We sell pet accessories, and our customers keep asking for something that looks after a bored cat or small dog while they're at work. I want a small camera robot that the owner drives from a phone. It shows live 1080p video over home Wi-Fi, lets them talk and listen, has a light for dark corners, drops treats and plays with a laser dot. The camera should stay on the pet while the robot moves round it or slips sideways past a chair leg. It needs 0.25 m/s on hard floors and short rugs, a 10 degree door ramp, and 3 hours on a charge from USB-C.

Treats are dry, about 10 mm across: at least a dozen portions, 80 g in all at most. Whatever holds them has to come out for washing without tools. The dot should land 1 to 2 m ahead and sweep at least 80 degrees while the robot stands still, from a laser under 1 mW (Class 2). We'll sell other toys later that go in the laser's place, so swapping has to be tool-free. A 5 kg cat will climb on top, and paws will push at anything that sticks out, so allow 10 N there. There's hair everywhere: whatever runs on the floor must come off with a screwdriver, and so must the battery.

Everything has to fit in 260 mm each way and weigh under 1.5 kg with treats. We'd have 10,000 a year built under contract, at no more than 55 dollars ex works, tooling aside. The people on that line change often, so no lead may fit a socket where it does damage.

## Design

## What the cat and the ramp ask for

- **Ramp.** At 1.5 kg on 10 degrees the pull is 1.5 × 9.81 × sin 10° = 2.6 N. On four 60 mm wheels that is 2.6 × 0.03 / 4 = 0.019 N m each, before roller losses.
- **Cat.** It can stand on the flat part of the crown, within about 43 mm of the centre. Over one corner, roughly half its weight reaches one wheel. With the robot's own share I take 30 N per wheel.
- **Energy.** 3 h at a mean of 5 W is 15 Wh.
- **Paw on the laser.** 10 N at the end of whatever carries it.

## Layout choices

| Question | Chosen | Alternative | Why it loses |
|---|---|---|---|
| Moving with the camera on the pet | four mecanum wheels | two driven wheels and a castor | cannot go sideways |
| | | three omni wheels | the drives point at the centre and reach to 23 mm from it, so a 68 × 37 battery no longer fits at the centre |
| Portioning | level carousel, 120 mm across | the same wheel on edge | takes 120 of the 166 mm between belly and crown |
| Sweeping the dot | swinging plug-in arm | laser fixed in the face | the whole robot must turn, and no other toy can take its place |
| Battery | two 18650 cells, 7.4 V × 2.6 Ah = 19.2 Wh | one cell, 9.6 Wh | 1.9 h |

The body is round, 187 mm across, and parts at a seam 68 mm above the floor. The base holds drives, battery and treats. The dome holds camera, sound, radio and arm. The camera is fixed, so the robot pans by turning and cannot look up.

## Wheels that carry a cat

Each wheel has nine TPE barrels, 10.4 mm across and 25 long, at 45 degrees on 2 mm steel pins. Like hands stand on each diagonal.

The motors are 6 V N20 gear motors at 100 rpm, rated 0.03 N m with 0.12 at stall. The speed is π × 0.06 × 100 / 60 = 0.31 m/s. The cost aim rules out encoders, since the owner steers by eye.

With the motor inside the body's wall, a wheel directly on its shaft would overhang by 18.5 mm. Even with the load at the wheel's middle, the bushes of the 9 mm gearbox would then carry about 30 × 27.5 / 9 = 92 N. So a brass axle takes the motor's shaft and runs in two 8 × 16 × 5 bearings, 12.5 mm apart. The wheel's middle is 21.2 mm outside the outer bearing, and when the wheel stands on a barrel's outer end the load lies about 9 mm further out. That bearing is then pushed up with 30 × 42.7 / 12.5 = 102 N. A screwed clamp holds it down. The axle sees 30 × 30.2 / 50 = 18 MPa there.

The hub's nose runs in the wall's hole with about 0.4 mm of gap, which keeps most hair out of the body. One M3 screw releases the wheel.

## Treats without crumbs in the motor

The rotor has sixteen open-bottomed cells of about 9.6 ml. One parks over the drop hole, so fifteen carry treats. With friction of 0.5, dragging 80 g round at 45 mm radius takes 0.5 × 0.08 × 9.81 × 0.045 = 0.018 N m. The 28 mm geared stepper gives 0.034. An optical switch counts tabs under the hub.

The motor hangs under the well, and a dam 5.2 mm high surrounds its shaft. The chute falls at 35 degrees, so treats slide while friction stays below tan 35° = 0.7.

## A dome that comes off for washing

Two side buttons draw their tongues from under hooks on the deck. The catch is 1.7 mm deep and the travel is 2.2. The springs' 0.85 mm wire gives 69 000 × 0.85⁴ / (8 × 5.65³ × 8) = 3.1 N/mm. Fitted 3 mm short, they push with 9.3 N at rest and 14.6 N as the hook comes free. The rotor then lifts off its shaft.

A paw's 10 N on a button can also shift the dome by its 0.5 mm of play on the deck, which leaves 1.2 mm of catch. A hook then comes free only at 3.1 × (3 + 1.2) = 13 N. With 0.7 mm wire, at 1.33 N/mm, 5.6 N would do it, and the other latch alone would hold the dome.

A lead across the seam would have to be unplugged at every wash. Six spring contacts carry power and data instead.

## An arm that gives way

The ball with the laser stands 83 mm from the swing axis. A 10 N push sideways makes 0.83 N m, against 0.18 from the micro servo, so a rigid joint could strip its gears. An acetal fork between servo and socket is meant to slip at 0.17 N m, or about 2 N at the ball. That figure is an estimate to be tested; if it proves to be above the servo's 0.18, the fork's leaves must be thinner. Moving the arm takes little: 20 g brought to 180 degrees a second in 0.1 s asks about 0.004 N m.

A push down lands on a ledge in the dome's collar. The 11 mm tube with a 2.2 mm wall then sees 10 × 83 / 114 = 7 MPa. The arm snaps into its socket, and two sprung pins feed the laser.

## Materials and processes

There are 26 different mouldings. At 10,000 robots a year, and 360,000 rollers, moulding pays for its tools.

| Pieces | Material | Process | What it asks of the shape |
|---|---|---|---|
| Bowl, dome | ABS | injection moulding with slides | 2 mm walls, draft; side holes grouped by direction |
| Deck, liner, rotor and cap, chute | ABS, food grade | straight-pull moulding; chute halves welded | windows under the hooks let the core form their barbs |
| Clamps, door, bracket, buttons, surround, arm halves | ABS | injection moulding | ribs instead of thick blocks |
| Wheel hubs | ABS | moulding; inner ones then drilled | slanted pin holes cannot be cored along the axle |
| Hub caps | ABS | moulding, chrome plating | flat on the rim for the gate |
| Roller and core | TPE on PP | overmoulding | parted at the waist |
| Socket, clutch | acetal | injection moulding | thin springing fingers and leaves |
| Face, lamp lens | PC, acrylic | polished moulds | gates out of sight |
| Axle | brass C360 | turning, milling | bore, flat and threads reached from ends and side |
| Button spring | stainless 304 | coiling | closed ends |

The three circuit boards are FR4, etched and reflowed. Motors, servo, bearings, pins, battery, camera, speaker, laser, contacts, connectors and screws are bought.

## Keeping leads out of the wrong sockets

On each board every plug differs in ways or pitch, except the four motor plugs. Lamp, servo and speaker have connectors that occur nowhere else in the robot: three-way PicoBlade, three-way ZH and four-way ZH. That leaves one way empty at the lamp and two at the speaker. With the usual PH and XH, the lamp's plug would fit a motor's socket, the servo's that of the index switch and the speaker's that of the power switch. ZH bears 1 A, and the servo draws 0.8 at most. Swapped motor leads only make the robot drive wrongly, which a drive test shows. Leads between deck and drive board lie in loops, so they are plugged in before closing.

## Assembly and service

1. Lay bearings, axles and motors in the bowl, tighten the set screws and screw the clamps down.
2. Fit switch and drive board. Hang stepper, index switch and chute under the deck, plug in and screw it down.
3. Fit battery and door, then wheels and rotor.
4. Build face and camera into the dome, then speaker, servo, main board and buttons. Close it with the liner.
5. Click the dome on and plug the arm in.

The battery is behind a door with two screws.

## Check against the brief

The model still lacks two changes that are asked for below before release: the well's loose tray and feet against tipping.

- **Size:** met. 204 wide, 219 long with the arm straight ahead, 228 high.
- **Mass:** met by estimate, 1.2 kg plus 80 g of treats.
- **Speed:** 0.31 m/s at the motors' nominal 100 rpm; under load to be tested.
- **Ramp:** 0.019 of 0.03 N m; roller losses to be tested.
- **Short rugs:** to be tested. The power switch hangs lowest, 10 mm above the floor.
- **Sideways travel with the camera on the pet:** the wheels allow it. Without encoders it will drift, and the owner corrects. Whether that keeps the pet in view despite the video's delay is to be tested; if not, a gyro must hold the heading.
- **3 hours:** met at a mean of 5 W, 19.2 / 5 = 3.8 h; the mean draw is to be measured.
- **USB-C, 1080p, sound, light:** met by the bought parts; the Wi-Fi link is to be tested.
- **Treats:** fifteen portions, met. 80 g fits only if the treats pack at 0.55 g/ml or more. Very sticky ones can arch in a cell or stall the stepper.
- **Washing without tools:** met only for the rotor. The well's floor, on which the treats lie, stays in the base and is wiped clean, and the chute comes out only with a screwdriver. Before release the well needs a loose tray that lifts out after the rotor; the shaft's grip and the room under the liner have to be worked out for it. Whether the chute, through which treats only slide, must come out too is for the buyer to say.
- **Toy change without tools:** met.
- **Dot:** met. 90 degrees of sweep; from 205 mm up and 8 degrees down it lands about 1.5 m ahead. The module is rated under 1 mW.
- **Cat on top:** axle met. Even with all 62 N of cat and robot on one wheel it sees 62 × 30.2 / 50 = 37 MPa, and C360 yields at 125 or more. The rest of the path, from dome to hubs, clamps and roller pins, to be tested.
- **Tipping:** missed. With the arm straight ahead, 10 N down on the ball makes 10 × (113 − 45) = 680 N mm about the front wheels, against 1.2 × 9.81 × 45 = 530 from the robot's weight. A cat tips it too, with its weight more than 56 mm ahead of or behind the centre. The bowl needs feet near its front and back edges; their reach has to be worked out, for level pushes too.
- **Paw, 10 N:** tube met at 7 MPa, where ABS yields at about 40. The plug's hold, and a side push once the arm is at its end stop, are to be tested. Met at the release buttons, where a hook comes free only at 13 N. The price is that the owner has to press each button with about 15 N.
- **Hair:** wheels come off with one screw each, met. The 36 rollers will still collect hair, which is the price of moving sideways. With a wheel's three hub screws out, its outer half comes off and they slide from their pins.
- **Battery change by screwdriver:** met.
- **Leads:** met within the base, within the dome and between the two. The only plugs that both halves have are the six-way ones of the spring contacts and their pads, and these carry the same six lines in the same order.
- **55 dollars:** not costed; parts, moulding and assembly have to be priced before release. Motors without encoders, one stepper for all portions and hooks without slides serve it.

design.py (build123d, millimetres) builds the pieces and their assembly, and ends with product, the parts list, where each made piece names the folder of its shop programs. Its other words: bodies: what moves as one, the first standing still; joins: how the copies of a body hold; joints: a tree, each at 0 in the pose drawn; after: joints that move first; holds_by: the pair that keeps a setting, or hand, or load; stops: copies that meet at the end of a range; rolls: how it runs on the floor; springs: their two ends; cables: drawn only; order: each copy with the way it comes from, and how far; show: about six seconds of the product at work; comes_out: pulls right out; along: threaded on before the wire is fixed; yearly: how many are made in a year; spec: the ratings, loads, sizes and flows of such a product; drives: what moves each axis; tools: tool points with their payload. Part 1 of 3:

FILE: design.py
"""Pet companion camera robot: four mecanum wheels, a treat carousel and a swinging laser arm.

The face looks along -y, and the robot's left is +x. The dome unlatches and lifts off the base."""

import functools
import math

from build123d import *


# ---------------------------------------------------------------- body
WALL = 2
DRAFT, PIN_DRAFT, SHUT_OFF = 1, 0.55, 3
FILLET, ROUND, ROOT_R = WALL / 2, 1.5 * WALL, WALL / 4  # inside and outside of a wall's corner, and the roots of ribs and bosses
SEAM_Z, BELLY_Z, CROWN_Z = 68, 14, 180
BODY_R = 93.5
SEAM_EDGE = 0.3  # the broken edges that make the seam's line
DOME = ((BODY_R, SEAM_Z), (92.7, 90), (91.3, 105), (88.8, 120), (84.3, 135), (76.8, 150), (63.3, 165), (43.5, 175), (0, CROWN_Z))
BOWL = ((BODY_R, SEAM_Z), (92.5, 52), (90, 41), (84.5, 31), (75, 22.5), (63, 16.5), (50, BELLY_Z))
INNER_R = 91.2  # deck and liner, 0.3 inside the shells' rims
GATE_Y, GATE_RELIEF = 90.6, 92.7  # room at the back for the scars of the deck's, the liner's and the dome's gates

# Thread-forming screws: diameter, length, head, head height, pilot, clearance hole, boss
SMALL = dict(d=2.2, length=6.5, head=4.2, high=1.8, pilot=1.7, clear=2.5, boss=4.6)
LARGE = dict(d=2.6, length=8, head=4.9, high=2.1, pilot=2, clear=2.9, boss=5.4)
EAR = dict(d=2, length=8, head=3.8, high=1.6, pilot=1.55, clear=2.3, boss=4.2)  # for the servo's 2 mm ear holes
STOUT = dict(d=3.5, length=9.5, head=6.6, high=2.8, pilot=2.7, clear=4.2, boss=7)
WELL_BORE, WELL_D = 5.6, 8.6  # a sunk screw's well, at its floor

# ---------------------------------------------------------------- wheels
WHEEL_R = 30
TRACK, WHEELBASE = 175, 90
ROLLERS, ROLLER_ANGLE = 9, 45
ROLLER_ORBIT, ROLLER_L, ROLLER_END_R = 24.8, 25, 3.7
CORE_D, CORE_END_D, CORE_L = 4.8, 4.4, 25.3
PIN_D, PIN_L, PIN_PLAY = 2, 32, 0.12
PIN_DRILL = 5 / 64 * 25.4  # a light press, which ABS bears
FLANGE_R, FLANGE_Z, FLANGE_TOP = 25.5, 11.6, 14.4
BARREL_R, BARREL_BORE, WEB = 17.4, 15.2, 2
LUG_R, LUG_AT, LUG_TAIL = 3, (24.1, 10.4), (15.8, 17.6)  # radial, tangential
LUG_CHIN = 2.3  # length and end radius of the lug's inner part, which reaches round the pin's end
LUG_FACE = 12.85  # along the roller, from its middle
HUB_SCREW_R, HUB_SCREWS = 10.5, 3
HUB_SPIGOT, HUB_PEG, HUB_PEG_L = 6.4, 2.4, 1.8  # each half has a peg, whose tip takes the gate's scar
CAP_R, CAP_SPOKES, CAP_BOSS, CAP_SEAT = 15.1, 5, 9, 8.5
CAP_GATE = 14.7  # a flat on the rim for the gate's scar
# name, side, end, hand of the rollers, angle at which the wheel stands
WHEELS = (("front left", 1, -1, 1, -10), ("front right", -1, -1, -1, 20), ("rear left", 1, 1, -1, 0), ("rear right", -1, 1, 1, 0))

# ---------------------------------------------------------------- wheel drives, from the middle plane
ARCH_R, ARCH_X = 33, 71
POD_R, POD_X = 11.5, 44
BEARING_BORE, BEARING_D, BEARING_W, BEARING_RING = 8, 16, 5, 10.6  # 688 ball bearing, one each side of the axle's collar
BEARING_X = 63.8  # the outer one
NOSE_D, NOSE_HOLE = 10.4, 11.4
COLLAR_D, COLLAR_L = 10, 7.5
AXLE_D, AXLE_L, AXLE_FLAT, AXLE_FLAT_L = 7.99, 33.9, 3, 12
AXLE_BORE_L, AXLE_THREAD, AXLE_THREAD_L, SET_SCREW_Z, AXLE_CHAMFER = 9.5, 3, 7, 7.4, 0.4
AXLE_X = BEARING_X - COLLAR_L - BEARING_W
MOTOR_X, MOTOR_W, MOTOR_H, MOTOR_GEARS, MOTOR_CAN = AXLE_X - 1.1, 12, 10, 9, 15  # N20 gear motor
MOTOR_PLAY = 0.2  # the motor hangs on the axle; its saddles only keep it from turning
SHAFT_D, SHAFT_FLAT, SHAFT_L = 3, 2.5, 10
REAM_D, PREREAM_D, PREREAM_L = SHAFT_D + 0.02, SHAFT_D - 0.2, AXLE_BORE_L + 1.4
SADDLES = (33, MOTOR_X - MOTOR_GEARS + 0.5)
INNER_RIBS, OUTER_RIBS = (AXLE_X + 1.1, AXLE_X + 3.9), (BEARING_X + 1.7, BEARING_X + 4)
LIPS = (AXLE_X - 1, BEARING_X - 0.7)  # behind the bearings' outer rings
CLAMP_Z, CLAMP_W, CLAMP_EAR = 44, 19.6, 6.6
CLAMP_SCREW = (60, 12.4)  # beside the axle's collar, midway between the bearings; the wheel's load pushes the outer one up
KNOB_D, KNOB_Z = 7, 25  # the outer screw's boss shows under the belly

# ---------------------------------------------------------------- belly
PACK, PACK_X = (68, 37, 18.6), -9  # two 18650 cells; the rest of the bay is room for their plug
BAY, BAY_R, BAY_TOP, PAD_T = (87, 38), 1.2, 37.6, 3
DOOR, DOOR_R, DOOR_T, DOOR_SCREWS = (94, 60), 12, 3, [(0, -25.5), (0, 25.5)]
BATTERY_PLUG_X, BATTERY_WINDOW = 39.3, (7.4, 12)
SWITCH_Y, SWITCH_CUT, SWITCH_PANEL = 40, (13.5, 8.5), 1.5  # 15 x 10.5 rocker switch
BOARD_T = 1.6
DRIVE_BOARD, DRIVE_Z = (88, 58), 44.6
DRIVE_HOLES = [(x, y) for x in (-33, 33) for y in (-17, 17)]

# ---------------------------------------------------------------- deck and carousel
PLATFORM_R, PLATFORM_Z, PLATFORM_BACK, PLATFORM_DRAFT = 85, 84, 71, 3
NOTCH_ANGLE, NOTCH_R, NOTCH_W = 217, 69, 30
PLATFORM_CORNER = 6.5  # seen from above
CONTACT_R, CONTACTS, CONTACT_PITCH = 77, 6, 2.54
CONTACT_BODY, CONTACT_FLANGE, CONTACT_FLANGE_T, CONTACT_H, CONTACT_TAIL = (4.6, 16.6), (6.6, 18.6), 0.8, 5, 2
WELL_R, WELL_TOP = 60.9, 107
WELL_FILLET = 0.7  # it stays 0.5 from the rotor's rim
DAM_R, DAM_T, DAM_TOP = 28.3, 1.3, 89.2  # under the rotor's hub, it keeps crumbs and damp from the shaft and the index switch
DECK_SCREWS = [(x, y, z) for x in (-30, 30) for y, z in ((-68, 44), (77.5, 50))]
CELLS, VANE = 16, 1.5
ROTOR_R, ROTOR_HUB_R, ROTOR_RING = 60.2, 31, 1.8
ROTOR_Z, ROTOR_H = PLATFORM_Z + 0.5, 21.5
INDEX_R, INDEX_ANGLE, INDEX_Z, INDEX_SCREW_R, TAB_W = 13.6, -45, 80.2, 25.6, 2.7  # the optical switch, and the tabs that it counts
ROTOR_SCREW_R, ROTOR_SCREWS, ROTOR_CAP_T = 22, 3, 1.8
STEPPER_Z, STEPPER_OFFSET, STEPPER_EARS = 80, 8, 35  # 28 mm geared stepper
STEPPER_SHAFT, STEPPER_FLATS, STEPPER_SHAFT_L, STEPPER_BOSS = 5, 3, 10, 9
ROTOR_PLAY = 0.12  # it lifts off for washing
DROP = ((-13.4, -60), (13.4, -60), (7.6, -30.4), (-7.6, -30.4))  # one cell's floor and a little more, with no collar under it
OUTLET = ((0, 35), (11, 35.3), (15, 39), (15, 54.5), (15, 60.6), (14, 61.1), (0, 61.4))  # half, as two Bezier curves
# The chute's floor and roof (y, z) from the outlet to the inlet, inside and outside: the floor falls at 35 degrees, and the throat is 22 high
CHUTE_Z, CHUTE_WALL, CHUTE_W = PLATFORM_Z - WALL, 1.6, 29.2
CHUTE_IN = (((-97, 26.6), (-97, 61)), ((-70, 45.8), (-82, 64)), ((-28.6, 75), (-69.5, 78)), ((-28.6, 83), (-69.3, 83)))
CHUTE_OUT = (((-96, 25.3), (-96, 62.8)), ((-69.1, 44.5), (-82.8, 65.5)), ((-27, 74.2), (-71.1, 78.6)), ((-27, 82.5), (-70.9, 82.5)))
CHUTE_PEGS = [(-57, 51), (-78.1, 73.1)]  # they locate its halves for welding
CHUTE_SCREW, CHUTE_LUG, CHUTE_LUG_Z = (20.5, -54), (9.6, 2.6), 76  # a slotted lug each side
CRADLE_Y, CRADLE_TOP, CRADLE_W, CRADLE_PLAY = -79, 48, 39, 0.25  # a rib of the bowl, in which the chute's mouth lies

# ---------------------------------------------------------------- latches
BUTTON_Z, BUTTON_W, BUTTON_H, BUTTON_PROUD = 103, 30, 13, 1
BUTTON_X, BUTTON_FLOOR, BUTTON_TRAVEL, HANGER_T = 71.5, 89.5, 2.2, 3  # fully pressed, it is still 0.8 in its hole
FIN_X, FIN_Y, FIN_W, FIN_T, FIN_PLAY = 67, 17.6, 2.8, 2.4, 0.12
HOOK_X, HOOK_W, HOOK_Z, HOOK_TOP, CATCH = 78, 8, 91.2, 95.7, 1.7
RAMP, LATCH_GAP = 20, 0.15  # the lead-in of hook and tongue, from upright
SPRING_D, SPRING_WIRE, SPRING_COILS, SPRING_FREE, SPRING_X = 6.5, 0.85, 8, 25.2, 67.3  # 9.3 N fitted, 14.6 N as the hook comes free: a paw's 10 N doesn't free it
SPRING_RAMP = (61.5, 121)  # the top of the ramp that squeezes the spring as the liner goes in

# ---------------------------------------------------------------- liner
LINER_GAP = 0.5
LINER_Z = SEAM_Z + 0.3
SHELF_Z = PLATFORM_Z + LINER_GAP + WALL
CUP_R, CUP_Z = 64.1, 109
# x, y and height of the five screw wells
LINER_SCREWS = [(-72, 26.5, 128), (72, 26.5, 128), (-42.5, -58.5, 134), (42.5, -58.5, 134), (0, 60, 150)]
CLIPS = [(-44, -28, 30), (24, 46, -100)]  # x, y and heading of the clips for the two leads to the dome
MAIN_BOARD, MAIN_Y, MAIN_Z = (76, 54), 23, 153.6  # it hangs in the dome, parts down
ANTENNA_X, ANTENNA_Y, ANTENNA_Z, ANTENNA = -52, 4, 154, (40, 10)  # on a rib of the dome
MAIN_HOLES = [(x, y) for x in (-34, 34) for y in (-23, 23)]
PORT_Z, PORT_BOARD_R, PORT_BOARD = 80.3, 90.3, (-33, 33, 74.6)
PORT_BOARD_Z = PORT_Z - 1.6 - BOARD_T
PORT_HOLES = [(-9, 78.5), (27, 80)]
USB_X, USB_R, KEY_X, STATUS_X = -21, 91, -6, 6
USB_GRIP = (13.4, 6.9)

# ---------------------------------------------------------------- face; half outlines as (x, z)
FACE = ((0, 156.5), (17, 155.3), (28, 152), (39.5, 145), (48.5, 134.5), (54.7, 120), (56.8, 104), (56.3, 92), (52.8, 84.3), (44, 81.6), (24, 81.5), (0, 81.5))
EGG = ((0, 146), (5, 144.2), (9, 138), (11.5, 128), (12.4, 118), (10.8, 109.3), (6.3, 105), (0, 104))
FUNNEL = ((0, 162), (10.5, 157), (18.5, 145.5), (22.5, 128), (25, 108.5), (23, 94), (14.5, 81.5), (0, 77.5))
EGG_Y, EGG_LEAN = -73, 11.5  # the egg's top, and its lean from upright
FUNNEL_DEPTH, FUNNEL_BACK = 11, 1.5
LENS_Z, LENS_D, LAMP_Z, LAMP_D, MIC_Z, MIC_Y = 130.5, 14, 112.5, 12, 94, -84
LAMP_Y = -77
LAMP_FLANGE_D, LAMP_FLANGE_T, LAMP_GATE = 13.4, 1.2, 6.2  # the flange has a flat for the gate's scar
LAMP_FOOT, LAMP_PADS, LAMP_NOTCH = 1.5, (5.7, 1.8), 6.4  # room for the solder joints on the LED's face, and for their lead
FACE_FLANGE, FACE_TAB_Z, FACE_SCREWS = 3, 152, [(-22, -56), (22, -56)]
SURROUND_Y, SURROUND_EAR, SURROUND_SCREWS = -71, 23, [(-19.5, 125), (19.5, 125)]
CAMERA_Y, CAMERA_SCREWS = -60, [(-10.5, 121.5), (10.5, 121.5)]
SPEAKER_Y, SPEAKER_Z, SPEAKER_D = 41, 165, 28
GRILLE_RINGS, GRILLE_RAYS, GRILLE_HOLE = (5.3, 10.4), 8, 1.3

# ---------------------------------------------------------------- arm
ARM_Y, ARM_Z, ARM_POSE, ARM_SWING = -30, 177.2, -37, 45
COLLAR_OD, COLLAR_BORE, COLLAR_TOP = 23, 19.2, 179
ROOT_D, ROOT_H, TUBE_D, BALL_D, ARM_WALL = 18.6, 22, 11, 25, 1.6
TUBE_WALL = 2.2
ARM_SEAM = 0.25  # the fine step along each half's edge
ARM_BENDS = ((23, 85), (76, 28))  # radius and angle
NECK_L, NECK_BLEND = 28, 24
LASER_D, LASER_L, LASER_DIP, LASER_FRONT = 6, 10, 8, BALL_D / 2 - 1.2
ARM_SCREWS = [(-4.2, 6), (4.2, 6)]
PLUG_D, PLUG_L, PLUG_FLAT, PLUG_FLOAT = 14.6, 11.7, 5.8, 0.8  # the plug can sink in its socket until the root lies on the ledge
LEDGE_Z, LEDGE_BORE = ARM_Z - 0.3, PLUG_D + 0.4  # the collar's ledge takes a push on the arm
BEADS, BEAD, BEAD_W, BEAD_Z, FINGER_W = 3, 0.7, 2.2, -4.8, 3.6
FINGER_T, FINGER_TAPER, FINGER_TIP = 1.5, 3.5, 1.4  # a bead's finger tapers and ends just above it, so that it bends clear of the collar
SOCKET_D, SOCKET_BORE, SOCKET_FLOOR, SOCKET_TOP = 18.9, PLUG_D + 0.2, 3, LEDGE_Z - WALL - 0.3
# The clutch: two leaves hold the V ribs of the socket's stub in their notches, and let go at 0.17 N m. The servo turns until they click in again
STUB_D, STUB_L, STUB_RIB = 7.6, 8, 5.5
LEAF_X, LEAF_L, LEAF_T, LEAF_H, LEAF_PRELOAD, CLUTCH_HUB = 4.4, 10, 1.6, 5, 0.2, 4.2
CONTACT_Y, PIN_SEAT = 5, 0.9  # the laser's two contacts, from the arm's axis, and the depth of their flanges
STOP_R, STOP_W, STOP_ANGLE = 12.6, 4, ARM_SWING + 3  # the socket's finger, and the swing at which it meets the collar
SPLINE_D, SPLINE_TEETH, SPLINE_TOP, SPLINE_L = 4.8, 21, 13.8, 2.6  # micro servo
SOCKET_Z = ARM_Z - PLUG_L - PLUG_FLOAT - SOCKET_FLOOR
CLUTCH_Z = SOCKET_Z - STUB_L - 0.6 - CLUTCH_HUB
SERVO_Z = CLUTCH_Z + SPLINE_L - SPLINE_TOP
SERVO_EARS, SERVO_EAR_T, SERVO_CASE = (-8.6, 19.2), 2.5, (12.2, 22.8)
BRACKET_Z = SERVO_Z + SERVO_EAR_T
BRACKET_SCREWS, BRACKET_TOP, BRACKET_LOBE, BRACKET_T = [(-18, 5), (18, 5)], 164, 12, 2.8

# Series of keyed headers by their pitch: name, length beyond the outer pins, width, height, height with the plug in
SERIES = {2.5: ("JST XH", 4.9, 5.75, 7, 9.8), 2: ("JST PH", 3.9, 4.5, 6, 8), 1.5: ("JST ZH", 3, 3.5, 4.5, 5.6), 1.25: ("Molex PicoBlade", 3, 3.2, 4.2, 5.7)}
# The headers on the boards: ways, pitch, x, y, angle. On one board only the four motors have the same plug, so no lead fits a header that would harm it
DRIVE_PLUGS = {
    "front left": (2, 2, 24, -25, 0), "front right": (2, 2, -24, -25, 0), "rear left": (2, 2, 24, 25, 0), "rear right": (2, 2, -24, 25, 0),
    "battery": (3, 2.5, BATTERY_PLUG_X, 0, 90), "switch": (2, 2.5, 13, 24.5, 0), "stepper": (5, 2.5, -9, 24.5, 0), "index": (3, 2, -5, -25, 0), "dome": (6, 2, -40, 0, 90),
}
MAIN_PLUGS = {
    "base": (6, 2, -34, -4, 90), "port": (5, 2, -22, 23, 0), "speaker": (4, 1.5, 22, 23, 0), "camera": (4, 2, 0, -23, 0),
    "lamp": (3, 1.25, -12, -23, 0), "microphone": (2, 1.5, 12, -23, 0), "servo": (3, 1.5, 23, -23, 0), "laser": (2, 1.25, -22, -23, 0),
}
PORT_PLUGS = {"main": (5, 2, 15, 78.5, 0)}
UNDERSIDE = DRIVE_PLUGS["battery"]  # this header hangs under its board, into the battery bay
RADIO_AT = (0, 12)

LOW = (Align.CENTER, Align.CENTER, Align.MIN)
HIGH = (Align.CENTER, Align.CENTER, Align.MAX)
CUT, KEEP = Mode.SUBTRACT, Mode.INTERSECT
BACKWARD = Plane(origin=(0, 0, 0), x_dir=(1, 0, 0), z_dir=(0, 1, 0))  # its y is -z


# ================================================================ features
def tan(angle):
    return math.tan(math.radians(angle))


def polar(r, angle):
    return r * math.cos(math.radians(angle)), r * math.sin(math.radians(angle))


def post(places, d, tip, root, draft=DRAFT, mode=Mode.ADD, plane=Plane.XY):
    """Round bosses or cored holes, d across at the height tip, that widen toward the height root."""
    wide = d / 2 + abs(root - tip) * tan(draft)
    with Locations(*[plane.location * Pos(x, y, min(tip, root)) for x, y, *_ in places]):
        if not draft:
            Cylinder(d / 2, abs(root - tip), align=LOW, mode=mode)
        else:
            Cone(*((d / 2, wide) if tip < root else (wide, d / 2)), abs(root - tip), align=LOW, mode=mode)


def pad(places, size, tip, root, draft=DRAFT, r=0, mode=Mode.ADD, plane=Plane.XY):
    """Ribs, pads or pockets of that size at the height tip, that widen toward the height root."""
    more = abs(root - tip) * tan(draft)
    with BuildSketch(plane.offset(root), mode=Mode.PRIVATE) as outline:
        with Locations(*[place[:2] for place in places]):
            if r:
                RectangleRounded(size[0] + 2 * more, size[1] + 2 * more, r + more)
            else:
                Rectangle(size[0] + 2 * more, size[1] + 2 * more)
    drawn(outline.sketch, plane, tip - root, draft, mode)


def drawn(sketch, plane, amount, draft, mode=Mode.ADD):
    """Extrudes a sketch along the plane's normal, or against it, narrowing by the draft."""
    way = plane.z_dir * math.copysign(1, amount)
    faces = [face if face.normal_at().dot(way) > 0 else -face for face in sketch.faces()]
    extrude(faces, abs(amount), taper=draft, mode=mode)


def turned(points, mode=Mode.ADD):
    """A ring or disc from its section: corners (r, z), or (r, z, radius) where they are rounded."""
    with BuildSketch(Plane.XZ, mode=Mode.PRIVATE) as section:
        Polygon(*[corner[:2] for corner in points], align=None)
        for r, z, radius in (corner for corner in points if len(corner) == 3):
            fillet(section.vertices().sort_by_distance((r, z, 0))[0], radius)
    revolve(section.sketch, Axis.Z, mode=mode)


def blend(builder, r=ROOT_R):
    """Rounds the seams along which the last feature meets the part."""
    fillet(builder.edges(Select.NEW), r)


def pilots(places, screw, mouth, depth, plane=Plane.XY, mode=CUT):
    """Pilot holes for thread-forming screws, from the height mouth over the signed depth."""
    post(places, screw["pilot"] - (abs(depth) - 2) * tan(2 * PIN_DRAFT), mouth + depth, mouth, PIN_DRAFT, mode, plane)


def grown(curve, by, count):
    """Points of a flat curve, moved to its left by a wall."""
    return [curve @ (k / count) + (curve % (k / count)).rotate(Axis.Z, 90) * by for k in range(count + 1)]


def through(points, ends=None, closed=False):
    """A fair curve through points, with the directions at its ends."""
    points = [Vector(p) for p in points]
    run = [0]
    for a, b in zip(points, points[1:] + points[:closed]):
        run.append(run[-1] + (b - a).length)
    ways = [Vector(way).normalized() for way in ends] if ends else None
    return Edge.make_spline(points, ways, periodic=closed, parameters=run, scale=False)


@functools.cache
def skin(rows, inset=0):
    """The dome or the bowl as a solid, inset from its outside; an inset one runs 1 past the seam."""
    up = 1 if rows is DOME else -1
    ends = [(-tan(1.5), up), (-1, 0)]
    curve = through(rows, ends)
    if inset:
        curve = through(grown(curve, inset * up, 16), ends)
    rim, end = curve @ 0, curve @ 1
    corners = [end, (0, end.Y)][rows is DOME:] + ([(0, SEAM_Z - up), (rim.X + tan(1.5), SEAM_Z - up)] if inset else [(0, SEAM_Z)]) + [rim]
    section = Face(Wire([curve, *(Edge.make_line(a, b) for a, b in zip(corners, corners[1:]))]))
    return Solid.revolve(Plane.XZ.rotated((0, 0, 62)) * section, 360, Axis.Z)


def outline(half, grow=0, y=0, lean=0):
    """A face seen from the front, from its half outline (x, z); it stands at y where the egg's top is, and leans back."""
    points = [*half, *((-x, z) for x, z in half[-2:0:-1])]
    if grow:
        curve = through(points, closed=True)
        points = [tuple(Vector(p) + curve.tangent_at(Vector(p)).rotate(Axis.Z, 90) * grow)[:2] for p in points]
    return Face(Wire([through([(x, y + (z - EGG[0][1]) * tan(lean), z) for x, z in points], closed=True)]))


def window(half, grow, y0, y1, lean=0):
    """The same outline as a prism along y."""
    return Solid.extrude(outline(half, grow, y0, lean), (0, y1 - y0, 0))


def from_behind(places):
    """Places (x, z) on the plane BACKWARD."""
    return [(x, -z) for x, z in places]


def break_seam(up):
    """The small chamfer on a shell's rim."""
    turned([(BODY_R - 2 * SEAM_EDGE, SEAM_Z - up * SEAM_EDGE), (BODY_R + 1, SEAM_Z - up * SEAM_EDGE), (BODY_R + 1, SEAM_Z + up * (1 + SEAM_EDGE))], CUT)


def round_seat(x0, x1, r, mode=CUT, y=0):
    """A round seat about a wheel's axis."""
    post([(y, WHEEL_R)], 2 * r, x0, x1, 0, mode, Plane.YZ)


def motor_slot(up):
    """The room for a gear motor's upper or lower half."""
    pad([(MOTOR_X - MOTOR_CAN, 0)], (2 * MOTOR_CAN + 2, MOTOR_W + 2 * MOTOR_PLAY), WHEEL_R + up * (MOTOR_H / 2 + MOTOR_PLAY), WHEEL_R - up, 0.6, mode=CUT)


CORNERS = [Pos(0, end * WHEELBASE / 2) * Rot(0, 0, 0 if side > 0 else 180) for _, side, end, *_ in WHEELS]
CLAMP_SCREW_PLACES = [tuple((at * Pos(CLAMP_SCREW[0], side * CLAMP_SCREW[1])).position)[:2] for at in CORNERS for side in (-1, 1)]
SIDES = [Rot(0, 0, 0), Rot(0, 0, 180)]
NOTCH = Plane.XY.rotated((0, 0, NOTCH_ANGLE))
INDEX = Plane.XY.rotated((0, 0, INDEX_ANGLE))


# ================================================================ base
def arch(r, x0, x1, open_to, lean=0, corner=0):
    """A round-topped or round-bottomed trough about a wheel's axis, open toward the height open_to; corner: the radius round its inner end."""
    plane = Plane(origin=(x0, 0, WHEEL_R), x_dir=(0, 1, 0), z_dir=(1, 0, -tan(lean)))
    way, far = math.copysign(1, open_to - WHEEL_R), abs(open_to - WHEEL_R)
    (a, b) = polar(r, -2)
    with BuildPart(mode=Mode.PRIVATE) as trough:
        with BuildSketch(plane):
            with BuildLine():
                ThreePointArc((-a, way * b), (0, -way * r), (a, way * b))
                Polyline((a, way * b), (a + (far - b) * tan(2), way * far), (-a - (far - b) * tan(2), way * far), (-a, way * b))
            make_face()
        extrude(amount=x1 - x0, dir=plane.z_dir)
        if corner:
            fillet(trough.faces().sort_by(Axis.X)[0].edges().sort_by(Axis.Z)[1:], corner)
    return trough.part


def block(size, r, top, edge_r):
    """A step of the battery bay, from the belly up, with round corners and a round top edge."""
    with BuildPart(mode=Mode.PRIVATE) as step:
        pad([(0, 0)], size, top, BELLY_Z - 1, r=r)
        fillet(step.faces().sort_by(Axis.Z)[-1].edges(), edge_r)
    return step.part


def bowl_room():
    """What the bowl's core forms: its inside, less wheel houses, saddles, bosses and the battery bay."""
    with BuildPart() as saddles:  # of one drive: for the motor, and for the inner bearing
        pad([(x, 0) for x in SADDLES], (1.3, 2 * POD_R), WHEEL_R, BELLY_Z, 0.6, 0.6)
        motor_slot(-1)
        pad([(x, 0) for x in INNER_RIBS], (1.3, 2 * POD_R), WHEEL_R, BELLY_Z, 0.6, 0.6)
        round_seat(AXLE_X - 1, BEARING_X, BEARING_D / 2)
    with BuildPart() as seat:  # of its outer bearing
        pad([(BEARING_X + 3, 0)], (6, 2 * POD_R), WHEEL_R, BELLY_Z)
        pad([((INNER_RIBS[1] + BEARING_X + 1) / 2, side * (POD_R - 0.9)) for side in (-1, 1)], (BEARING_X + 1 - INNER_RIBS[1], 1.4), WHEEL_R - 0.3, BELLY_Z, 0.6)  # webs to the clamp's bosses
        round_seat(AXLE_X - 1, BEARING_X + BEARING_W, BEARING_D / 2)
    with BuildPart() as cradle:
        pad([(0, CRADLE_Y)], (CRADLE_W, 1.3), CRADLE_TOP, BELLY_Z, 0.6, 0.6)
        mouth = Pos(0, 0, -CRADLE_PLAY) * duct(CHUTE_OUT, CHUTE_WALL + CRADLE_PLAY)
        add([mouth, mirror(mouth, Plane.YZ, mode=Mode.PRIVATE)], mode=CUT)
    with BuildPart() as room:
        add(skin(BOWL, WALL))
        add(block((DOOR[0] + 2 * WALL, DOOR[1] + 2 * WALL), DOOR_R + WALL, BELLY_Z + DOOR_T + WALL, 1.5), mode=CUT)
        blend(room)
        add(block((BAY[0] + 2 * WALL, BAY[1] + 2 * WALL), BAY_R + WALL, BAY_TOP + WALL, ROUND), mode=CUT)
        blend(room, FILLET)
        post(DOOR_SCREWS, LARGE["boss"], 26, BELLY_Z, mode=CUT)
        blend(room)
        post(DRIVE_HOLES, SMALL["boss"], DRIVE_Z, BAY_TOP, mode=CUT)
        blend(room)
        pilots(DRIVE_HOLES, SMALL, DRIVE_Z, -5.6, mode=Mode.ADD)
        add(cradle.part, mode=CUT)
        blend(room)
        for x, y, z in DECK_SCREWS:
            post([(x, y)], LARGE["boss"], z, BELLY_Z, 0.6, CUT)
            blend(room)
            pilots([(x, y)], LARGE, z, -14, mode=Mode.ADD)
        with Locations(*CORNERS):
            add(arch(POD_R - WALL, POD_X + WALL, ARCH_X - 1, 46))
            add(arch(ARCH_R + WALL, ARCH_X - WALL, 100, 0, DRAFT, ROUND), mode=CUT)
            blend(room, 0.8)
            add(saddles.part, mode=CUT)
            blend(room)
        post(CLAMP_SCREW_PLACES, LARGE["boss"], CLAMP_Z, BELLY_Z, 0.6, CUT)
        blend(room, 0.3)
        with Locations(*CORNERS):
            add(seat.part, mode=CUT)
        pilots(CLAMP_SCREW_PLACES, LARGE, CLAMP_Z, KNOB_Z + WALL - CLAMP_Z, mode=Mode.ADD)
        pad([(0, SWITCH_Y)], (SWITCH_CUT[0] + 4, SWITCH_CUT[1] + 3), BELLY_Z + SWITCH_PANEL, BELLY_Z + WALL + 1, r=1)
    return room.part


def bowl_outside():
    """The bowl as a solid, with its motor pods, wheel arches and battery bay."""
    with BuildPart() as knob:
        post([(0, 0)], KNOB_D, KNOB_Z, CLAMP_Z)
        fillet(knob.edges().sort_by(Axis.Z)[0], WALL)
    with BuildPart() as bay:
        add(block(BAY, BAY_R, BAY_TOP, FILLET))
        pad([(PACK_X + PACK[0] / 2 + 1.5, y) for y in (-17, 17)], (1.6, 8), BELLY_Z + DOOR_T + 1, BAY_TOP + 1, 0.6, 0.7, CUT)  # the pack's end stops
        blend(bay)
        add(block((DOOR[0] + 0.4, DOOR[1] + 0.4), DOOR_R + 0.2, BELLY_Z + DOOR_T, ROOT_R))
    with BuildPart() as outside:
        add(skin(BOWL))
        break_seam(-1)
        with Locations(*[Pos(x, y) * Rot(0, 0, 0 if x > 0 else 180) for x, y in CLAMP_SCREW_PLACES if abs(y) > WHEELBASE / 2]):
            add(knob.part)
        with Locations(*CORNERS):
            add(arch(POD_R, POD_X, ARCH_X + 1, 46))
            add(arch(ARCH_R, ARCH_X, 100, 0, DRAFT, FILLET), mode=CUT)
        add(bay.part, mode=CUT)
        pilots(DOOR_SCREWS, LARGE, BELLY_Z + DOOR_T, 7.6)
    return outside.part


def outlet_side(points):
    return [Edge.make_bezier(*points[:4]), Edge.make_bezier(*points[3:])]


def bowl_side_holes():
    """The outlet, and the holes for the left and the right hubs."""
    holes = [Compound([Solid.make_cylinder(NOSE_HOLE / 2, 60, Plane((side * (ARCH_X - WALL - 1), y, WHEEL_R), z_dir=(side, 0, 0)))
                       for y in (-WHEELBASE / 2, WHEELBASE / 2)]) for side in (1, -1)]
    mouth = Wire([edge for side in (1, -1) for edge in outlet_side([(side * x, -130, z) for x, z in OUTLET])])
    return [Solid.extrude(Face(mouth), (0, 48, 0)), *holes]


def make_bowl():
    with BuildPart() as bowl:
        add(bowl_outside())
        add(bowl_room(), mode=CUT)
        add(bowl_side_holes(), mode=CUT)
        pad([(0, GATE_RELIEF - 2)], (11, 4), SEAM_Z - 0.5, SEAM_Z + 1, mode=CUT)
        pad([(0, SWITCH_Y)], SWITCH_CUT, BELLY_Z - 1, BELLY_Z + WALL + 1, 0, mode=CUT)
        pad([(BATTERY_PLUG_X, 0)], BATTERY_WINDOW, BAY_TOP - 1, BAY_TOP + WALL + 1, 0, 1, CUT)
    return bowl.part


def make_battery_door():
    with BuildPart() as door:
        pad([(0, 0)], (DOOR[0] - 0.1, DOOR[1] - 0.1), 0, DOOR_T, r=DOOR_R)
        fillet(door.faces().sort_by(Axis.Z)[-1].edges(), ROOT_R)
        post(DOOR_SCREWS, WELL_BORE, DOOR_T - 1.4, 0, mode=CUT)
        post(DOOR_SCREWS, LARGE["clear"], 0, DOOR_T, 0, CUT)
    return door.part


def make_motor_clamp():
    """A ribbed channel that holds an axle's two bearings down; its tail stands on the motor's saddles."""
    x, y = CLAMP_SCREW
    ribs = sorted([*((at - 0.65, at + 0.65) for at in SADDLES), *((at - 0.55, at + 0.55) for at in (*LIPS, *INNER_RIBS, *OUTER_RIBS))])
    gaps = [((a + b) / 2, b - a) for (_, a), (b, _) in zip(ribs, ribs[1:])]
    front, back, wide = BEARING_X + BEARING_W - 0.15, SADDLES[0] - 2, CLAMP_W - 1.4
    with BuildPart() as clamp:
        pad([((ribs[0][0] + ribs[-1][1]) / 2, 0)], (ribs[-1][1] - ribs[0][0], wide), WHEEL_R, CLAMP_Z, 0.6)
        with BuildSketch(Plane.XY.offset(CLAMP_Z)):
            with Locations(((front + back) / 2, 0)):
                RectangleRounded(front - back, CLAMP_W, 0.5)
            with Locations((x, 0)):
                SlotCenterToCenter(2 * y, CLAMP_EAR, rotation=90)
                Polygon(*[(side * u, side * v) for side in (1, -1) for u, v in ((2.2, -y - 2), (6, 1 - CLAMP_W / 2), (6, CLAMP_W / 2 - 1), (2.2, y + 2))], align=None)
        extrude(amount=WALL)
        fillet(clamp.edges().filter_by(Axis.X).filter_by_position(Axis.Z, CLAMP_Z, CLAMP_Z).sort_by(SortBy.LENGTH)[-2:], 0.4)
        for at, gap in gaps:  # the pockets between the ribs
            r = min(gap / 2 - 0.2, 0.7)
            with BuildPart(mode=CUT) as pocket:
                pad([(at, 0)], (gap - 0.28, BEARING_D - 0.1), CLAMP_Z, WHEEL_R - 1, 0.6, r + 0.03)
                fillet(pocket.faces().sort_by(Axis.Z)[-1].edges(), r)
        pad([((gaps[1][0] + front) / 2, 0)], (front - gaps[1][0], CLAMP_W), WHEEL_R + 0.4, WHEEL_R - 1, 0, mode=CUT)  # only the tail stands on the bowl
        motor_slot(1)
        for at in (AXLE_X, BEARING_X):
            round_seat(at + 0.2, at + BEARING_W, BEARING_D / 2)
        round_seat(LIPS[0] - 1, LIPS[1] + 1, BEARING_D / 2 - 1.5)
        post([(x, -y), (x, y)], LARGE["clear"], CLAMP_Z, CLAMP_Z + WALL, 0, CUT)
    return clamp.part


def make_axle():
    """Takes the motor's D shaft and runs in two bearings; the wheel sits on its flat."""
    c = AXLE_CHAMFER
    with BuildPart() as axle:
        turned([(0, 0), (AXLE_D / 2 - c, 0), (AXLE_D / 2, c), (AXLE_D / 2, AXLE_L - c), (AXLE_D / 2 - c, AXLE_L), (0, AXLE_L)])
        post([(0, 0)], COLLAR_D, BEARING_W, BEARING_W + COLLAR_L, 0)
        turned([(0, 0), (REAM_D / 2 + c, 0), (REAM_D / 2, c), (REAM_D / 2, AXLE_BORE_L), (PREREAM_D / 2, AXLE_BORE_L),
                (PREREAM_D / 2, PREREAM_L - PREREAM_D / 2 / tan(59)), (0, PREREAM_L)], CUT)
        post([(0, 0)], AXLE_THREAD, AXLE_L - AXLE_THREAD_L, AXLE_L, 0, CUT)
        post([(0, 0)], AXLE_THREAD - 0.5, 0, AXLE_L, 0, CUT)
        with Locations((AXLE_FLAT, 0, AXLE_L)):
            Box(AXLE_D, AXLE_D, AXLE_FLAT_L, align=(Align.MIN, Align.CENTER, Align.MAX), mode=CUT)
        post([(0, SET_SCREW_Z)], AXLE_THREAD, 0, COLLAR_D, 0, CUT, Plane.YZ)
    return axle.part


def platform(grow, floor, top, edge_r, foot_r):
    """The deck's raised platform on a wide floor, with its flat back and the notch for the contacts, grown by a gap or wall."""
    bottom = floor - 1
    grow += (SEAM_Z - bottom) * tan(PLATFORM_DRAFT)
    with BuildPart(mode=Mode.PRIVATE) as step:
        post([(0, 0)], 2 * (PLATFORM_R + grow), bottom, top, -PLATFORM_DRAFT)
        pad([(0, PLATFORM_BACK + grow + 20)], (200, 40), bottom, top, PLATFORM_DRAFT, mode=CUT)
        pad([(NOTCH_R + grow + 20, 0)], (40, NOTCH_W - 2 * grow), bottom, top, PLATFORM_DRAFT, mode=CUT, plane=NOTCH)
        upright = lambda: step.edges().filter_by(lambda edge: edge.bounding_box().size.Z > 1 and edge.center().X < PLATFORM_BACK).sort_by_distance((0, 0, floor))
        fillet(upright()[:2], PLATFORM_CORNER - grow)
        fillet(upright()[4:], PLATFORM_CORNER + grow)
        fillet(step.faces().sort_by(Axis.Z)[-1].edges(), edge_r)
        post([(0, 0)], 2 * BODY_R, floor - 2 * WALL, floor, 0)
        blend(step, foot_r)
    return step.part


def contact_seat(face, back):
    """The slot of a contact block. Its flange lies flush in the mating face, so that the pins' push seats it."""
    for size, end in ((CONTACT_BODY, back), (CONTACT_FLANGE, face + math.copysign(CONTACT_FLANGE_T, back - face))):
        pad([(CONTACT_R, 0)], [side + 0.15 for side in size], face, end, 0, mode=CUT, plane=NOTCH)


def hook_window():
    """The opening under a hook's barb."""
    with BuildPart(mode=Mode.PRIVATE) as opening:
        pad([(HOOK_X - 1.5, 0)], (3, HOOK_W + 0.6), HOOK_Z, PLATFORM_Z - WALL - 1, SHUT_OFF)
    return opening.part


def make_deck():
    under, within = PLATFORM_Z - WALL, PLATFORM_Z - WALL / 2
    ears = [(-STEPPER_EARS / 2, STEPPER_OFFSET), (STEPPER_EARS / 2, STEPPER_OFFSET)]
    lugs = [(side * CHUTE_SCREW[0], CHUTE_SCREW[1]) for side in (-1, 1)]
    barb, land = HOOK_X - CATCH - 0.4, HOOK_Z + 0.6
    with BuildPart() as hook:
        with BuildSketch(Plane.XZ):
            Polygon((HOOK_X, under + 1), (HOOK_X + 3, under + 1), (HOOK_X + 2.4, HOOK_TOP), (barb + (HOOK_TOP - land) * tan(RAMP), HOOK_TOP),
                    (barb, land), (barb, HOOK_Z), (HOOK_X, HOOK_Z), align=None)
        extrude(amount=HOOK_W, both=True)
        pad([(HOOK_X, 0)], (20, HOOK_W - 0.4), HOOK_TOP, under, mode=KEEP)
        fillet(hook.edges().sort_by(SortBy.LENGTH)[-2:], 0.6)
    with BuildPart() as deck:
        add(platform(0, SEAM_Z, PLATFORM_Z, ROUND, FILLET))
        add(platform(-WALL, SEAM_Z - WALL, under, FILLET, ROUND), mode=CUT)
        post([(0, 0)], 2 * INNER_R, SEAM_Z - WALL - 1, WELL_TOP, 0, KEEP)
        split(bisect_by=BACKWARD.offset(GATE_Y), keep=Keep.BOTTOM)
        # the well: a flat floor between its wall and the dam, open only to the chute
        turned([(WELL_R, within), (WELL_R + WALL + 0.3, within), (WELL_R + WALL, WELL_TOP - 0.4), (WELL_R + WALL - 0.4, WELL_TOP), (WELL_R + 0.4, WELL_TOP)])
        blend(deck, WELL_FILLET)
        turned([(DAM_R - DAM_T - 0.1, within), (DAM_R + 0.1, within), (DAM_R, DAM_TOP), (DAM_R - DAM_T, DAM_TOP)])
        blend(deck)
        with BuildSketch(Plane.XY.offset(under)) as drop:
            Polygon(*DROP, align=None)
            Circle(WELL_R - WELL_FILLET - 0.05, mode=KEEP)
            fillet([corner for corner in drop.vertices() if abs(corner.X) > min(abs(x) for x, _ in DROP) - 0.1], 1.5)
        extrude(amount=WALL, mode=CUT)
        # stepper
        post([(0, 0)], STEPPER_BOSS + 3.4, STEPPER_Z + 0.3, within)
        blend(deck)
        post([(0, 0)], STEPPER_BOSS + 0.5, under, STEPPER_Z, mode=CUT)
        post([(0, 0)], STEPPER_SHAFT + 1, under, PLATFORM_Z, 0, CUT)
        for tip in (STEPPER_Z, DAM_TOP):
            post(ears, STOUT["boss"], tip, within)
            blend(deck)
        pilots(ears, STOUT, STEPPER_Z, STEPPER_SHAFT_L)
        # index switch and chute
        pad([(INDEX_R, 0)], (13.9, 6.8), under, PLATFORM_Z, 0, mode=CUT, plane=INDEX)
        post([(INDEX_SCREW_R, 0)], SMALL["boss"], DAM_TOP - 0.3, PLATFORM_Z, plane=INDEX)
        pilots([(INDEX_SCREW_R, 0)], SMALL, under, 5.5, INDEX)
        post(lugs, LARGE["boss"], CHUTE_LUG_Z, within)
        blend(deck)
        pilots(lugs, LARGE, CHUTE_LUG_Z, 6.4)
        for x, y, z in DECK_SCREWS:
            top = PLATFORM_Z if y < 0 else SEAM_Z
            post([(x, y)], WELL_D, z, top - 1, 0.6)
            blend(deck)
            post([(x, y)], WELL_BORE, z + WALL, top, 0.6, CUT)
            post([(x, y)], LARGE["clear"], z, z + WALL, 0, CUT)
        with Locations(*SIDES):
            add(hook.part)
            blend(deck, FILLET)
            add(hook_window(), mode=CUT)
        contact_seat(SEAM_Z, SEAM_Z - WALL)
    return deck.part


def duct(rows, wall=0, x0=0):
    """Half of the chute as a solid: the outlet's outline, carried from section to section."""
    low, high, wide = OUTLET[0][1], OUTLET[-1][1], max(x for x, _ in OUTLET)
    sections = []
    for floor, roof in rows:
        a, b = Vector(0, *floor), Vector(0, *roof)
        points = [a + (b - a) * ((z - low) / (high - low)) + Vector(x * (CHUTE_W / 2 + wall) / wide if x else x0, 0, 0) for x, z in OUTLET]
        sections.append(Wire([*outlet_side(points), Edge.make_line(points[-1], points[0])]))
    return Solid.make_loft(sections, ruled=True)


def chute_half():
    (x, y), (wide, thick) = CHUTE_SCREW, CHUTE_LUG
    with BuildPart() as lug:
        pad([(y, CHUTE_LUG_Z - thick / 2)], (wide, thick - 0.1), x + 3.5, CHUTE_W / 2 - 1, 0.6, plane=Plane.YZ)
        post([(x, y)], LARGE["clear"], CHUTE_LUG_Z - 4, CHUTE_LUG_Z + 1, 0, CUT)
        pad([(y, CHUTE_LUG_Z - 1)], (LARGE["clear"], 6), x, x + 4, mode=CUT, plane=Plane.YZ)
    with BuildPart() as chute:
        add(duct(CHUTE_OUT, CHUTE_WALL))
        add(lug.part)
        post(CHUTE_PEGS, 4.4, 4, 0, plane=Plane.YZ)
        add(duct(CHUTE_IN, x0=-0.5), mode=CUT)
        split(bisect_by=Plane((0, 0, CHUTE_Z - 0.1), z_dir=(tan(0.6), 0, 1)), keep=Keep.BOTTOM)
        with BuildPart(mode=CUT):  # the mouth follows the bowl's wall
            pad([(0, -95)], (60, 30), 20, SEAM_Z - 1, 0)
            add(skin(BOWL, WALL + 0.3), mode=CUT)
    return chute.part


def make_left_chute_half():
    with BuildPart() as half:
        add(chute_half())
        post(CHUTE_PEGS, 1.6, -2, 0, 2, plane=Plane.YZ)
    return half.part


def make_right_chute_half():
    with BuildPart() as half:
        mirror(chute_half(), Plane.YZ)
        post(CHUTE_PEGS, 1.75, -2.6, 0, mode=CUT, plane=Plane.YZ)
    return half.part


ROTOR_SCREW_PLACES = [polar(ROTOR_SCREW_R, 90 + k * 360 / ROTOR_SCREWS) for k in range(ROTOR_SCREWS)]


def make_carousel_rotor():
    """Sixteen open-bottomed cells, which widen downward, round a ribbed hub; its underside lies on z = 0."""
    web, inside = STEPPER_Z + STEPPER_SHAFT_L - ROTOR_Z, ROTOR_HUB_R - ROTOR_RING
    lean, corner = ROTOR_H * tan(0.6), ROTOR_RING / 2
    with BuildPart() as cell:
        with BuildSketch() as plan:
            Polygon((0, 0), *(polar(2 * ROTOR_R, side * 180 / CELLS) for side in (-1, 1)), align=None)
            Circle(ROTOR_R - ROTOR_RING + lean, mode=KEEP)
            Circle(ROTOR_HUB_R - lean, mode=CUT)
            for side in (-1, 1):
                Rectangle(2 * ROTOR_R, VANE - 2 * lean, side * 180 / CELLS, mode=CUT)
            fillet(plan.vertices().filter_by(lambda at: abs(at.Y) > VANE), corner + lean)
        extrude(amount=ROTOR_H, taper=0.6)
    with BuildPart() as tab:
        pad([(INDEX_R, 0)], (1.2, TAB_W), 0.3, web + 1)
    with BuildPart() as rib:
        pad([(inside / 2 + 2.4, 0)], (inside - 3.2, 1.2), web + 8, web + 1, r=0.5)
    with BuildPart() as rotor:
        turned([(0, web), (inside - 0.1, web, corner), (inside, 0), (ROTOR_R, 0), (ROTOR_R - lean, ROTOR_H), (inside + 0.1, ROTOR_H), (inside - 0.1, web + WALL, corner), (0, web + WALL)])
        with PolarLocations(0, CELLS):
            add(cell.part, mode=CUT)
            add(tab.part)
        blend(rotor, 0.3)
        post([(0, 0)], 8.4, 0, web + 1)
        blend(rotor, corner)
        with BuildSketch():  # the stepper's shaft: 5 across, with two flats
            Circle((STEPPER_SHAFT + ROTOR_PLAY) / 2)
            Rectangle(STEPPER_SHAFT + 1, STEPPER_FLATS + ROTOR_PLAY, mode=KEEP)
        extrude(amount=web, mode=CUT)
        post([(0, 0)], STEPPER_SHAFT + 0.9, 0, 0.6, -45, CUT)
        post(ROTOR_SCREW_PLACES, SMALL["boss"], ROTOR_H - 2, web + 1)
        blend(rotor)
        pilots(ROTOR_SCREW_PLACES, SMALL, ROTOR_H - 2, -11)
        with PolarLocations(0, 2 * ROTOR_SCREWS):
            add(rib.part)
        blend(rotor)
    return rotor.part


def make_carousel_cap():
    skirt = ROTOR_HUB_R - ROTOR_RING - 0.1
    with BuildPart() as cap:
        turned([(0, 0), (skirt - 1.3, 0), (skirt - 1.2, -2), (skirt - 0.2, -2), (skirt, 0), (ROTOR_HUB_R, 0),
                (ROTOR_HUB_R - 0.05, ROTOR_CAP_T - 0.5), (ROTOR_HUB_R - 0.5, ROTOR_CAP_T), (0, ROTOR_CAP_T)])
        post(ROTOR_SCREW_PLACES, 7, -2, 0)
        post(ROTOR_SCREW_PLACES, SMALL["head"] + 0.3, -0.4, ROTOR_CAP_T, mode=CUT)
        post(ROTOR_SCREW_PLACES, SMALL["clear"], -2, 0, 0, CUT)
    return cap.part


# ================================================================ wheels: z is the axle, from the wheel's middle
def roller_place(hand, k=0):
    return Rot(0, 0, k * 360 / ROLLERS) * Pos(ROLLER_ORBIT, 0, 0) * Rot(-hand * ROLLER_ANGLE, 0, 0)


def pin_pocket(hand):
    """The outer half's seat for a pin's end. It flares toward the wheel's middle, from where the pin enters."""
    end, r = PIN_L / 2 + 0.05, PIN_D / 2 + 0.03
    corners = [Vector(s, w).rotate(Axis.Z, 90 - ROLLER_ANGLE) for s, w in ((LUG_FACE - 1, r), (end, r), (end, -r))]
    points = [(p.X, p.Y) for p in corners] + [(corners[2].X + 1, 5), (corners[0].X, 5)]
    with BuildPart(mode=Mode.PRIVATE) as pocket:
        with BuildSketch(Plane.YZ.offset(ROLLER_ORBIT)):
            Polygon(*[(hand * t, a) for t, a in points][::-hand], align=None)
        extrude(amount=2 * r, both=True)
        pad([(ROLLER_ORBIT, hand * (corners[2].X - 4))], (2 * r - 0.1, 8), corners[1].Y + 0.3, 5, 2, r - 0.1, KEEP)
    return pocket.part


def pin_hole():
    """The inner half's blind hole, drilled along the roller; the pin is pressed to its floor."""
    r = PIN_DRILL / 2
    with BuildPart(mode=Mode.PRIVATE) as hole:
        turned([(0, LUG_FACE - 1), (r, LUG_FACE - 1), (r, PIN_L / 2), (0, PIN_L / 2 + r / tan(59))])
    return hole.part

def hub_flange(hand, seat):
    """Web, barrel and flange with its nine bullet-shaped lugs, each with that seat for its pin."""
    head, tail = (Vector(r, hand * t, FLANGE_Z) for r, t in (LUG_AT, LUG_TAIL))
    upright, chin = Plane(head, x_dir=(0, -hand, 0), z_dir=(-hand, 0, 0)), (LUG_R - 0.04, -LUG_CHIN)
    with BuildPart() as lug:
        with BuildSketch(upright):
            with BuildLine():
                RadiusArc((0, LUG_R), (LUG_R, 0), LUG_R)
                Line((LUG_R, 0), chin)
                RadiusArc(chin, (chin[0] - LUG_CHIN, -2 * LUG_CHIN), LUG_CHIN)
                Polyline((chin[0] - LUG_CHIN, -2 * LUG_CHIN), (0, -2 * LUG_CHIN), (0, LUG_R))
            make_face()
        revolve(axis=Axis(head, (0, 0, 1)))
        with BuildSketch(Plane(head, x_dir=tail - head, z_dir=(0, 0, 1))):
            Polygon((0, 0), ((tail - head).length + 1, 0), ((tail - head).length, 1.5), (0, LUG_R - 0.15), align=None)
        revolve(axis=Axis(head, tail - head))
    with BuildPart() as flange:
        with BuildSketch(Plane.XZ) as section:
            with BuildLine():
                Polyline((BARREL_BORE + 2.5, FLANGE_TOP), (BARREL_BORE + 0.6, FLANGE_TOP), (BARREL_BORE + 0.2, FLANGE_TOP - 0.4), (BARREL_BORE, WEB), (0, WEB), (0, 0),
                         (BARREL_R - 0.2, 0), (BARREL_R, FLANGE_Z), (FLANGE_R, FLANGE_Z), (FLANGE_R - 0.3, FLANGE_Z + 1))
                ThreePointArc((FLANGE_R - 0.3, FLANGE_Z + 1), (FLANGE_R - 3.5, FLANGE_TOP - 0.5), (BARREL_BORE + 2.5, FLANGE_TOP))
            make_face()
            fillet([section.vertices().sort_by_distance(corner)[0] for corner in ((BARREL_BORE, WEB, 0), (BARREL_R, FLANGE_Z, 0))], FILLET)
        revolve(axis=Axis.Z)
        with PolarLocations(0, ROLLERS):
            add(lug.part)
        with Locations(*[roller_place(hand, k) * Pos(0, 0, LUG_FACE) for k in range(ROLLERS)]):
            Box(9, 6.8, 3, align=HIGH, mode=CUT)  # the rollers' thrust faces
        if seat:
            with PolarLocations(0, ROLLERS):
                add(seat, mode=CUT)
    return flange.part


HUB_SCREW_PLACES = [polar(HUB_SCREW_R, k * 360 / HUB_SCREWS) for k in range(HUB_SCREWS)]
INNER_PEG, OUTER_PEG = polar(HUB_SCREW_R, 180), polar(HUB_SCREW_R, 180 / HUB_SCREWS)


def outer_hub(hand):
    with BuildPart() as hub:
        add(hub_flange(hand, pin_pocket(hand)))
        post([(0, 0)], HUB_SPIGOT + 0.1, 0, WEB, 0, CUT)
        post([INNER_PEG], HUB_PEG + 0.2, 0, WEB, 0, CUT)
        post([OUTER_PEG], HUB_PEG, 0, -HUB_PEG_L, -3)
        post(HUB_SCREW_PLACES, SMALL["clear"] + 0.1, 0, WEB, 0, CUT)
    return hub.part


def inner_hub(hand, drilled=True):
    nose = TRACK / 2 - BEARING_X - BEARING_W
    flat = TRACK / 2 - AXLE_X - AXLE_L + AXLE_FLAT_L - 0.7
    with BuildPart() as hub:
        add(hub_flange(hand, roller_place(hand) * pin_hole() if drilled else None))
        post([(0, 0)], NOSE_D, nose, WEB / 2, 2.5)
        blend(hub, FILLET)
        with BuildPart(mode=CUT):  # the axle's seat, with its flat
            post([(0, 0)], BEARING_BORE + 0.1, WEB, nose, PIN_DRAFT)
            pad([(AXLE_FLAT + 2.14, 0)], (4, 10), flat, WEB, PIN_DRAFT, mode=CUT)
            post([(0, 0)], BEARING_BORE + 0.1, nose - 0.4, nose, 45)
        post([(0, 0)], HUB_SPIGOT, 0, -1.6, -2)
        post([INNER_PEG], HUB_PEG, 0, -HUB_PEG_L, -3)
        post([(OUTER_PEG[0], -OUTER_PEG[1])], HUB_PEG + 0.6, 0, WEB, 0, CUT)
        post([(0, 0)], AXLE_THREAD + 0.4, -WEB, WEB, 0, CUT)
        post(HUB_SCREW_PLACES, SMALL["boss"], 6.5, WEB / 2)
        blend(hub)
        pilots(HUB_SCREW_PLACES, SMALL, 0, 5.3)
    return hub.part


def make_right_hand_outer_hub():
    return outer_hub(1)


def make_left_hand_outer_hub():
    return outer_hub(-1)


def make_right_hand_inner_hub():
    return inner_hub(1)


def make_left_hand_inner_hub():
    return inner_hub(-1)


def make_hub_cap():
    under = FLANGE_TOP - WALL
    with BuildPart() as cap:
        turned([(AXLE_THREAD / 2 + 0.2, WEB), (CAP_BOSS / 2 - 0.3, WEB), (CAP_BOSS / 2, under), (CAP_R - 1.4, under), (CAP_R - 1.3, under - 2), (CAP_R - 0.1, under - 2),
                (CAP_R, under), (CAP_R - 0.1, FLANGE_TOP - 0.4), (CAP_R - 0.5, FLANGE_TOP), (3.1, FLANGE_TOP), (3, CAP_SEAT), (AXLE_THREAD / 2 + 0.2, CAP_SEAT)])
        with BuildSketch(Plane.XY.offset(under)) as spokes:  # a window between twin spokes, and a slit in each pair
            with PolarLocations(0, CAP_SPOKES):
                Polygon((5.6, -1.1), (12.4, -4.2), (13, 0), (12.4, 4.2), (5.6, 1.1), align=None)
            with PolarLocations(0, CAP_SPOKES, 180 / CAP_SPOKES):
                Polygon((7.5, -0.55), (13, -1.3), (13, 1.3), (7.5, 0.55), align=None)
            fillet(spokes.vertices(), 0.4)
        extrude(amount=WALL, mode=CUT)
        split(bisect_by=Plane.YZ.offset(CAP_GATE), keep=Keep.BOTTOM)
    return cap.part


CORE = [(CORE_END_D / 2, -CORE_L / 2), (CORE_D / 2, 0), (CORE_END_D / 2, CORE_L / 2)]


def make_roller_core():
    with BuildPart() as core:
        turned([*CORE, (0, CORE_L / 2), (0, -CORE_L / 2)])
        for end in (-CORE_L / 2, CORE_L / 2):
            post([(0, 0)], PIN_D + PIN_PLAY, 0, end, PIN_DRAFT, CUT)
    return core.part


def make_roller():
    """The barrel's crown follows the wheel's round outline."""
    with BuildPart() as roller:
        with BuildSketch(Plane.XZ):
            with BuildLine():
                ThreePointArc((ROLLER_END_R, 0.2 - ROLLER_L / 2), (WHEEL_R - ROLLER_ORBIT, 0), (ROLLER_END_R, ROLLER_L / 2 - 0.2))
                Polyline((ROLLER_END_R, ROLLER_L / 2 - 0.2), (1, ROLLER_L / 2), (1, -ROLLER_L / 2), (ROLLER_END_R, 0.2 - ROLLER_L / 2))
            make_face()
        revolve(axis=Axis.Z)
        turned([*CORE, (0, CORE_L / 2), (0, -CORE_L / 2)], CUT)
    return roller.part


# ================================================================ dome
def dome_room():
    """What the dome's core forms: its inside, less collar, bosses, speaker ring and ribs."""
    bracket = [(x, ARM_Y + y) for x, y in BRACKET_SCREWS]
    main = [(x, MAIN_Y + y) for x, y in MAIN_HOLES]
    with BuildSketch(Plane.XY.offset(SOCKET_Z)) as sweep:  # of the socket's finger: the gap in the collar's lower half
        with Locations((0, ARM_Y - STOP_W / 2 / polar(1, STOP_ANGLE)[1])):
            Polygon((0, 0), *(polar(STOP_R + 5, 90 + way * STOP_ANGLE) for way in (-1, 0, 1)), align=None)
    with BuildPart() as ring:
        post([(0, 0)], SPEAKER_D + 0.2, SPEAKER_Z, CROWN_Z)
        for k in range(3):
            pad([(SPEAKER_D / 2 + 0.6, 0)], (3, 1.1), SPEAKER_Z - 2, CROWN_Z, 0.6, 0.5, plane=Plane.XY.rotated((0, 0, 30 + 120 * k)))
            fillet(ring.edges(Select.NEW).sort_by(SortBy.LENGTH)[-2:], 0.6)
        post([(0, 0)], SPEAKER_D + 0.3, SPEAKER_Z, SPEAKER_Z - 3, mode=CUT)
        post([(0, 0)], SPEAKER_D - 3.2, CROWN_Z, SPEAKER_Z, mode=CUT)
    with BuildPart() as room:
        add(skin(DOME, WALL))
        post([(0, ARM_Y)], COLLAR_OD + 0.4, SOCKET_Z + 0.3, CROWN_Z, 0.6, CUT)
        blend(room, FILLET)
        drawn(sweep.sketch, Plane.XY, SOCKET_FLOOR + 1, DRAFT)
        post(bracket, LARGE["boss"], BRACKET_TOP, CROWN_Z, 0.6, CUT)
        blend(room)
        pilots(bracket, LARGE, BRACKET_TOP, 10, mode=Mode.ADD)
        post(FACE_SCREWS, LARGE["boss"], FACE_TAB_Z + WALL, CROWN_Z, 0.6, CUT)
        blend(room)
        pilots(FACE_SCREWS, LARGE, FACE_TAB_Z + WALL, 9, mode=Mode.ADD)
        for x, y, z in LINER_SCREWS:
            post([(x, y)], LARGE["boss"], z, CROWN_Z, 0.6, CUT)
            blend(room)
            pilots([(x, y)], LARGE, z, 12, mode=Mode.ADD)
        with Locations((0, SPEAKER_Y)):
            add(ring.part, mode=CUT)
        blend(room, 0.4)
        post(main, SMALL["boss"], MAIN_Z, CROWN_Z, 0.6, CUT)
        blend(room)
        pilots(main, SMALL, MAIN_Z, 10, mode=Mode.ADD)
        pad([(ANTENNA_X - 0.55, ANTENNA_Y)], (1.1, ANTENNA[0] + 2), ANTENNA_Z - ANTENNA[1] / 2 - 1, CROWN_Z, 0.6, 0.5, CUT)
        blend(room)
        # ribs over the whole length of the buttons' fins
        ribs = [(x * (FIN_X + 15), y * (FIN_Y - 1.2)) for x in (-1, 1) for y in (-1, 1)]
        pad(ribs, (30, 1), BUTTON_Z + FIN_T / 2 + FIN_PLAY, 165, PIN_DRAFT, 0.45, CUT)
        fillet(room.edges(Select.NEW).filter_by(lambda seam: seam.center().Z > BUTTON_Z + FIN_T), ROOT_R)  # their undersides stay flat for the fins
    return room.part
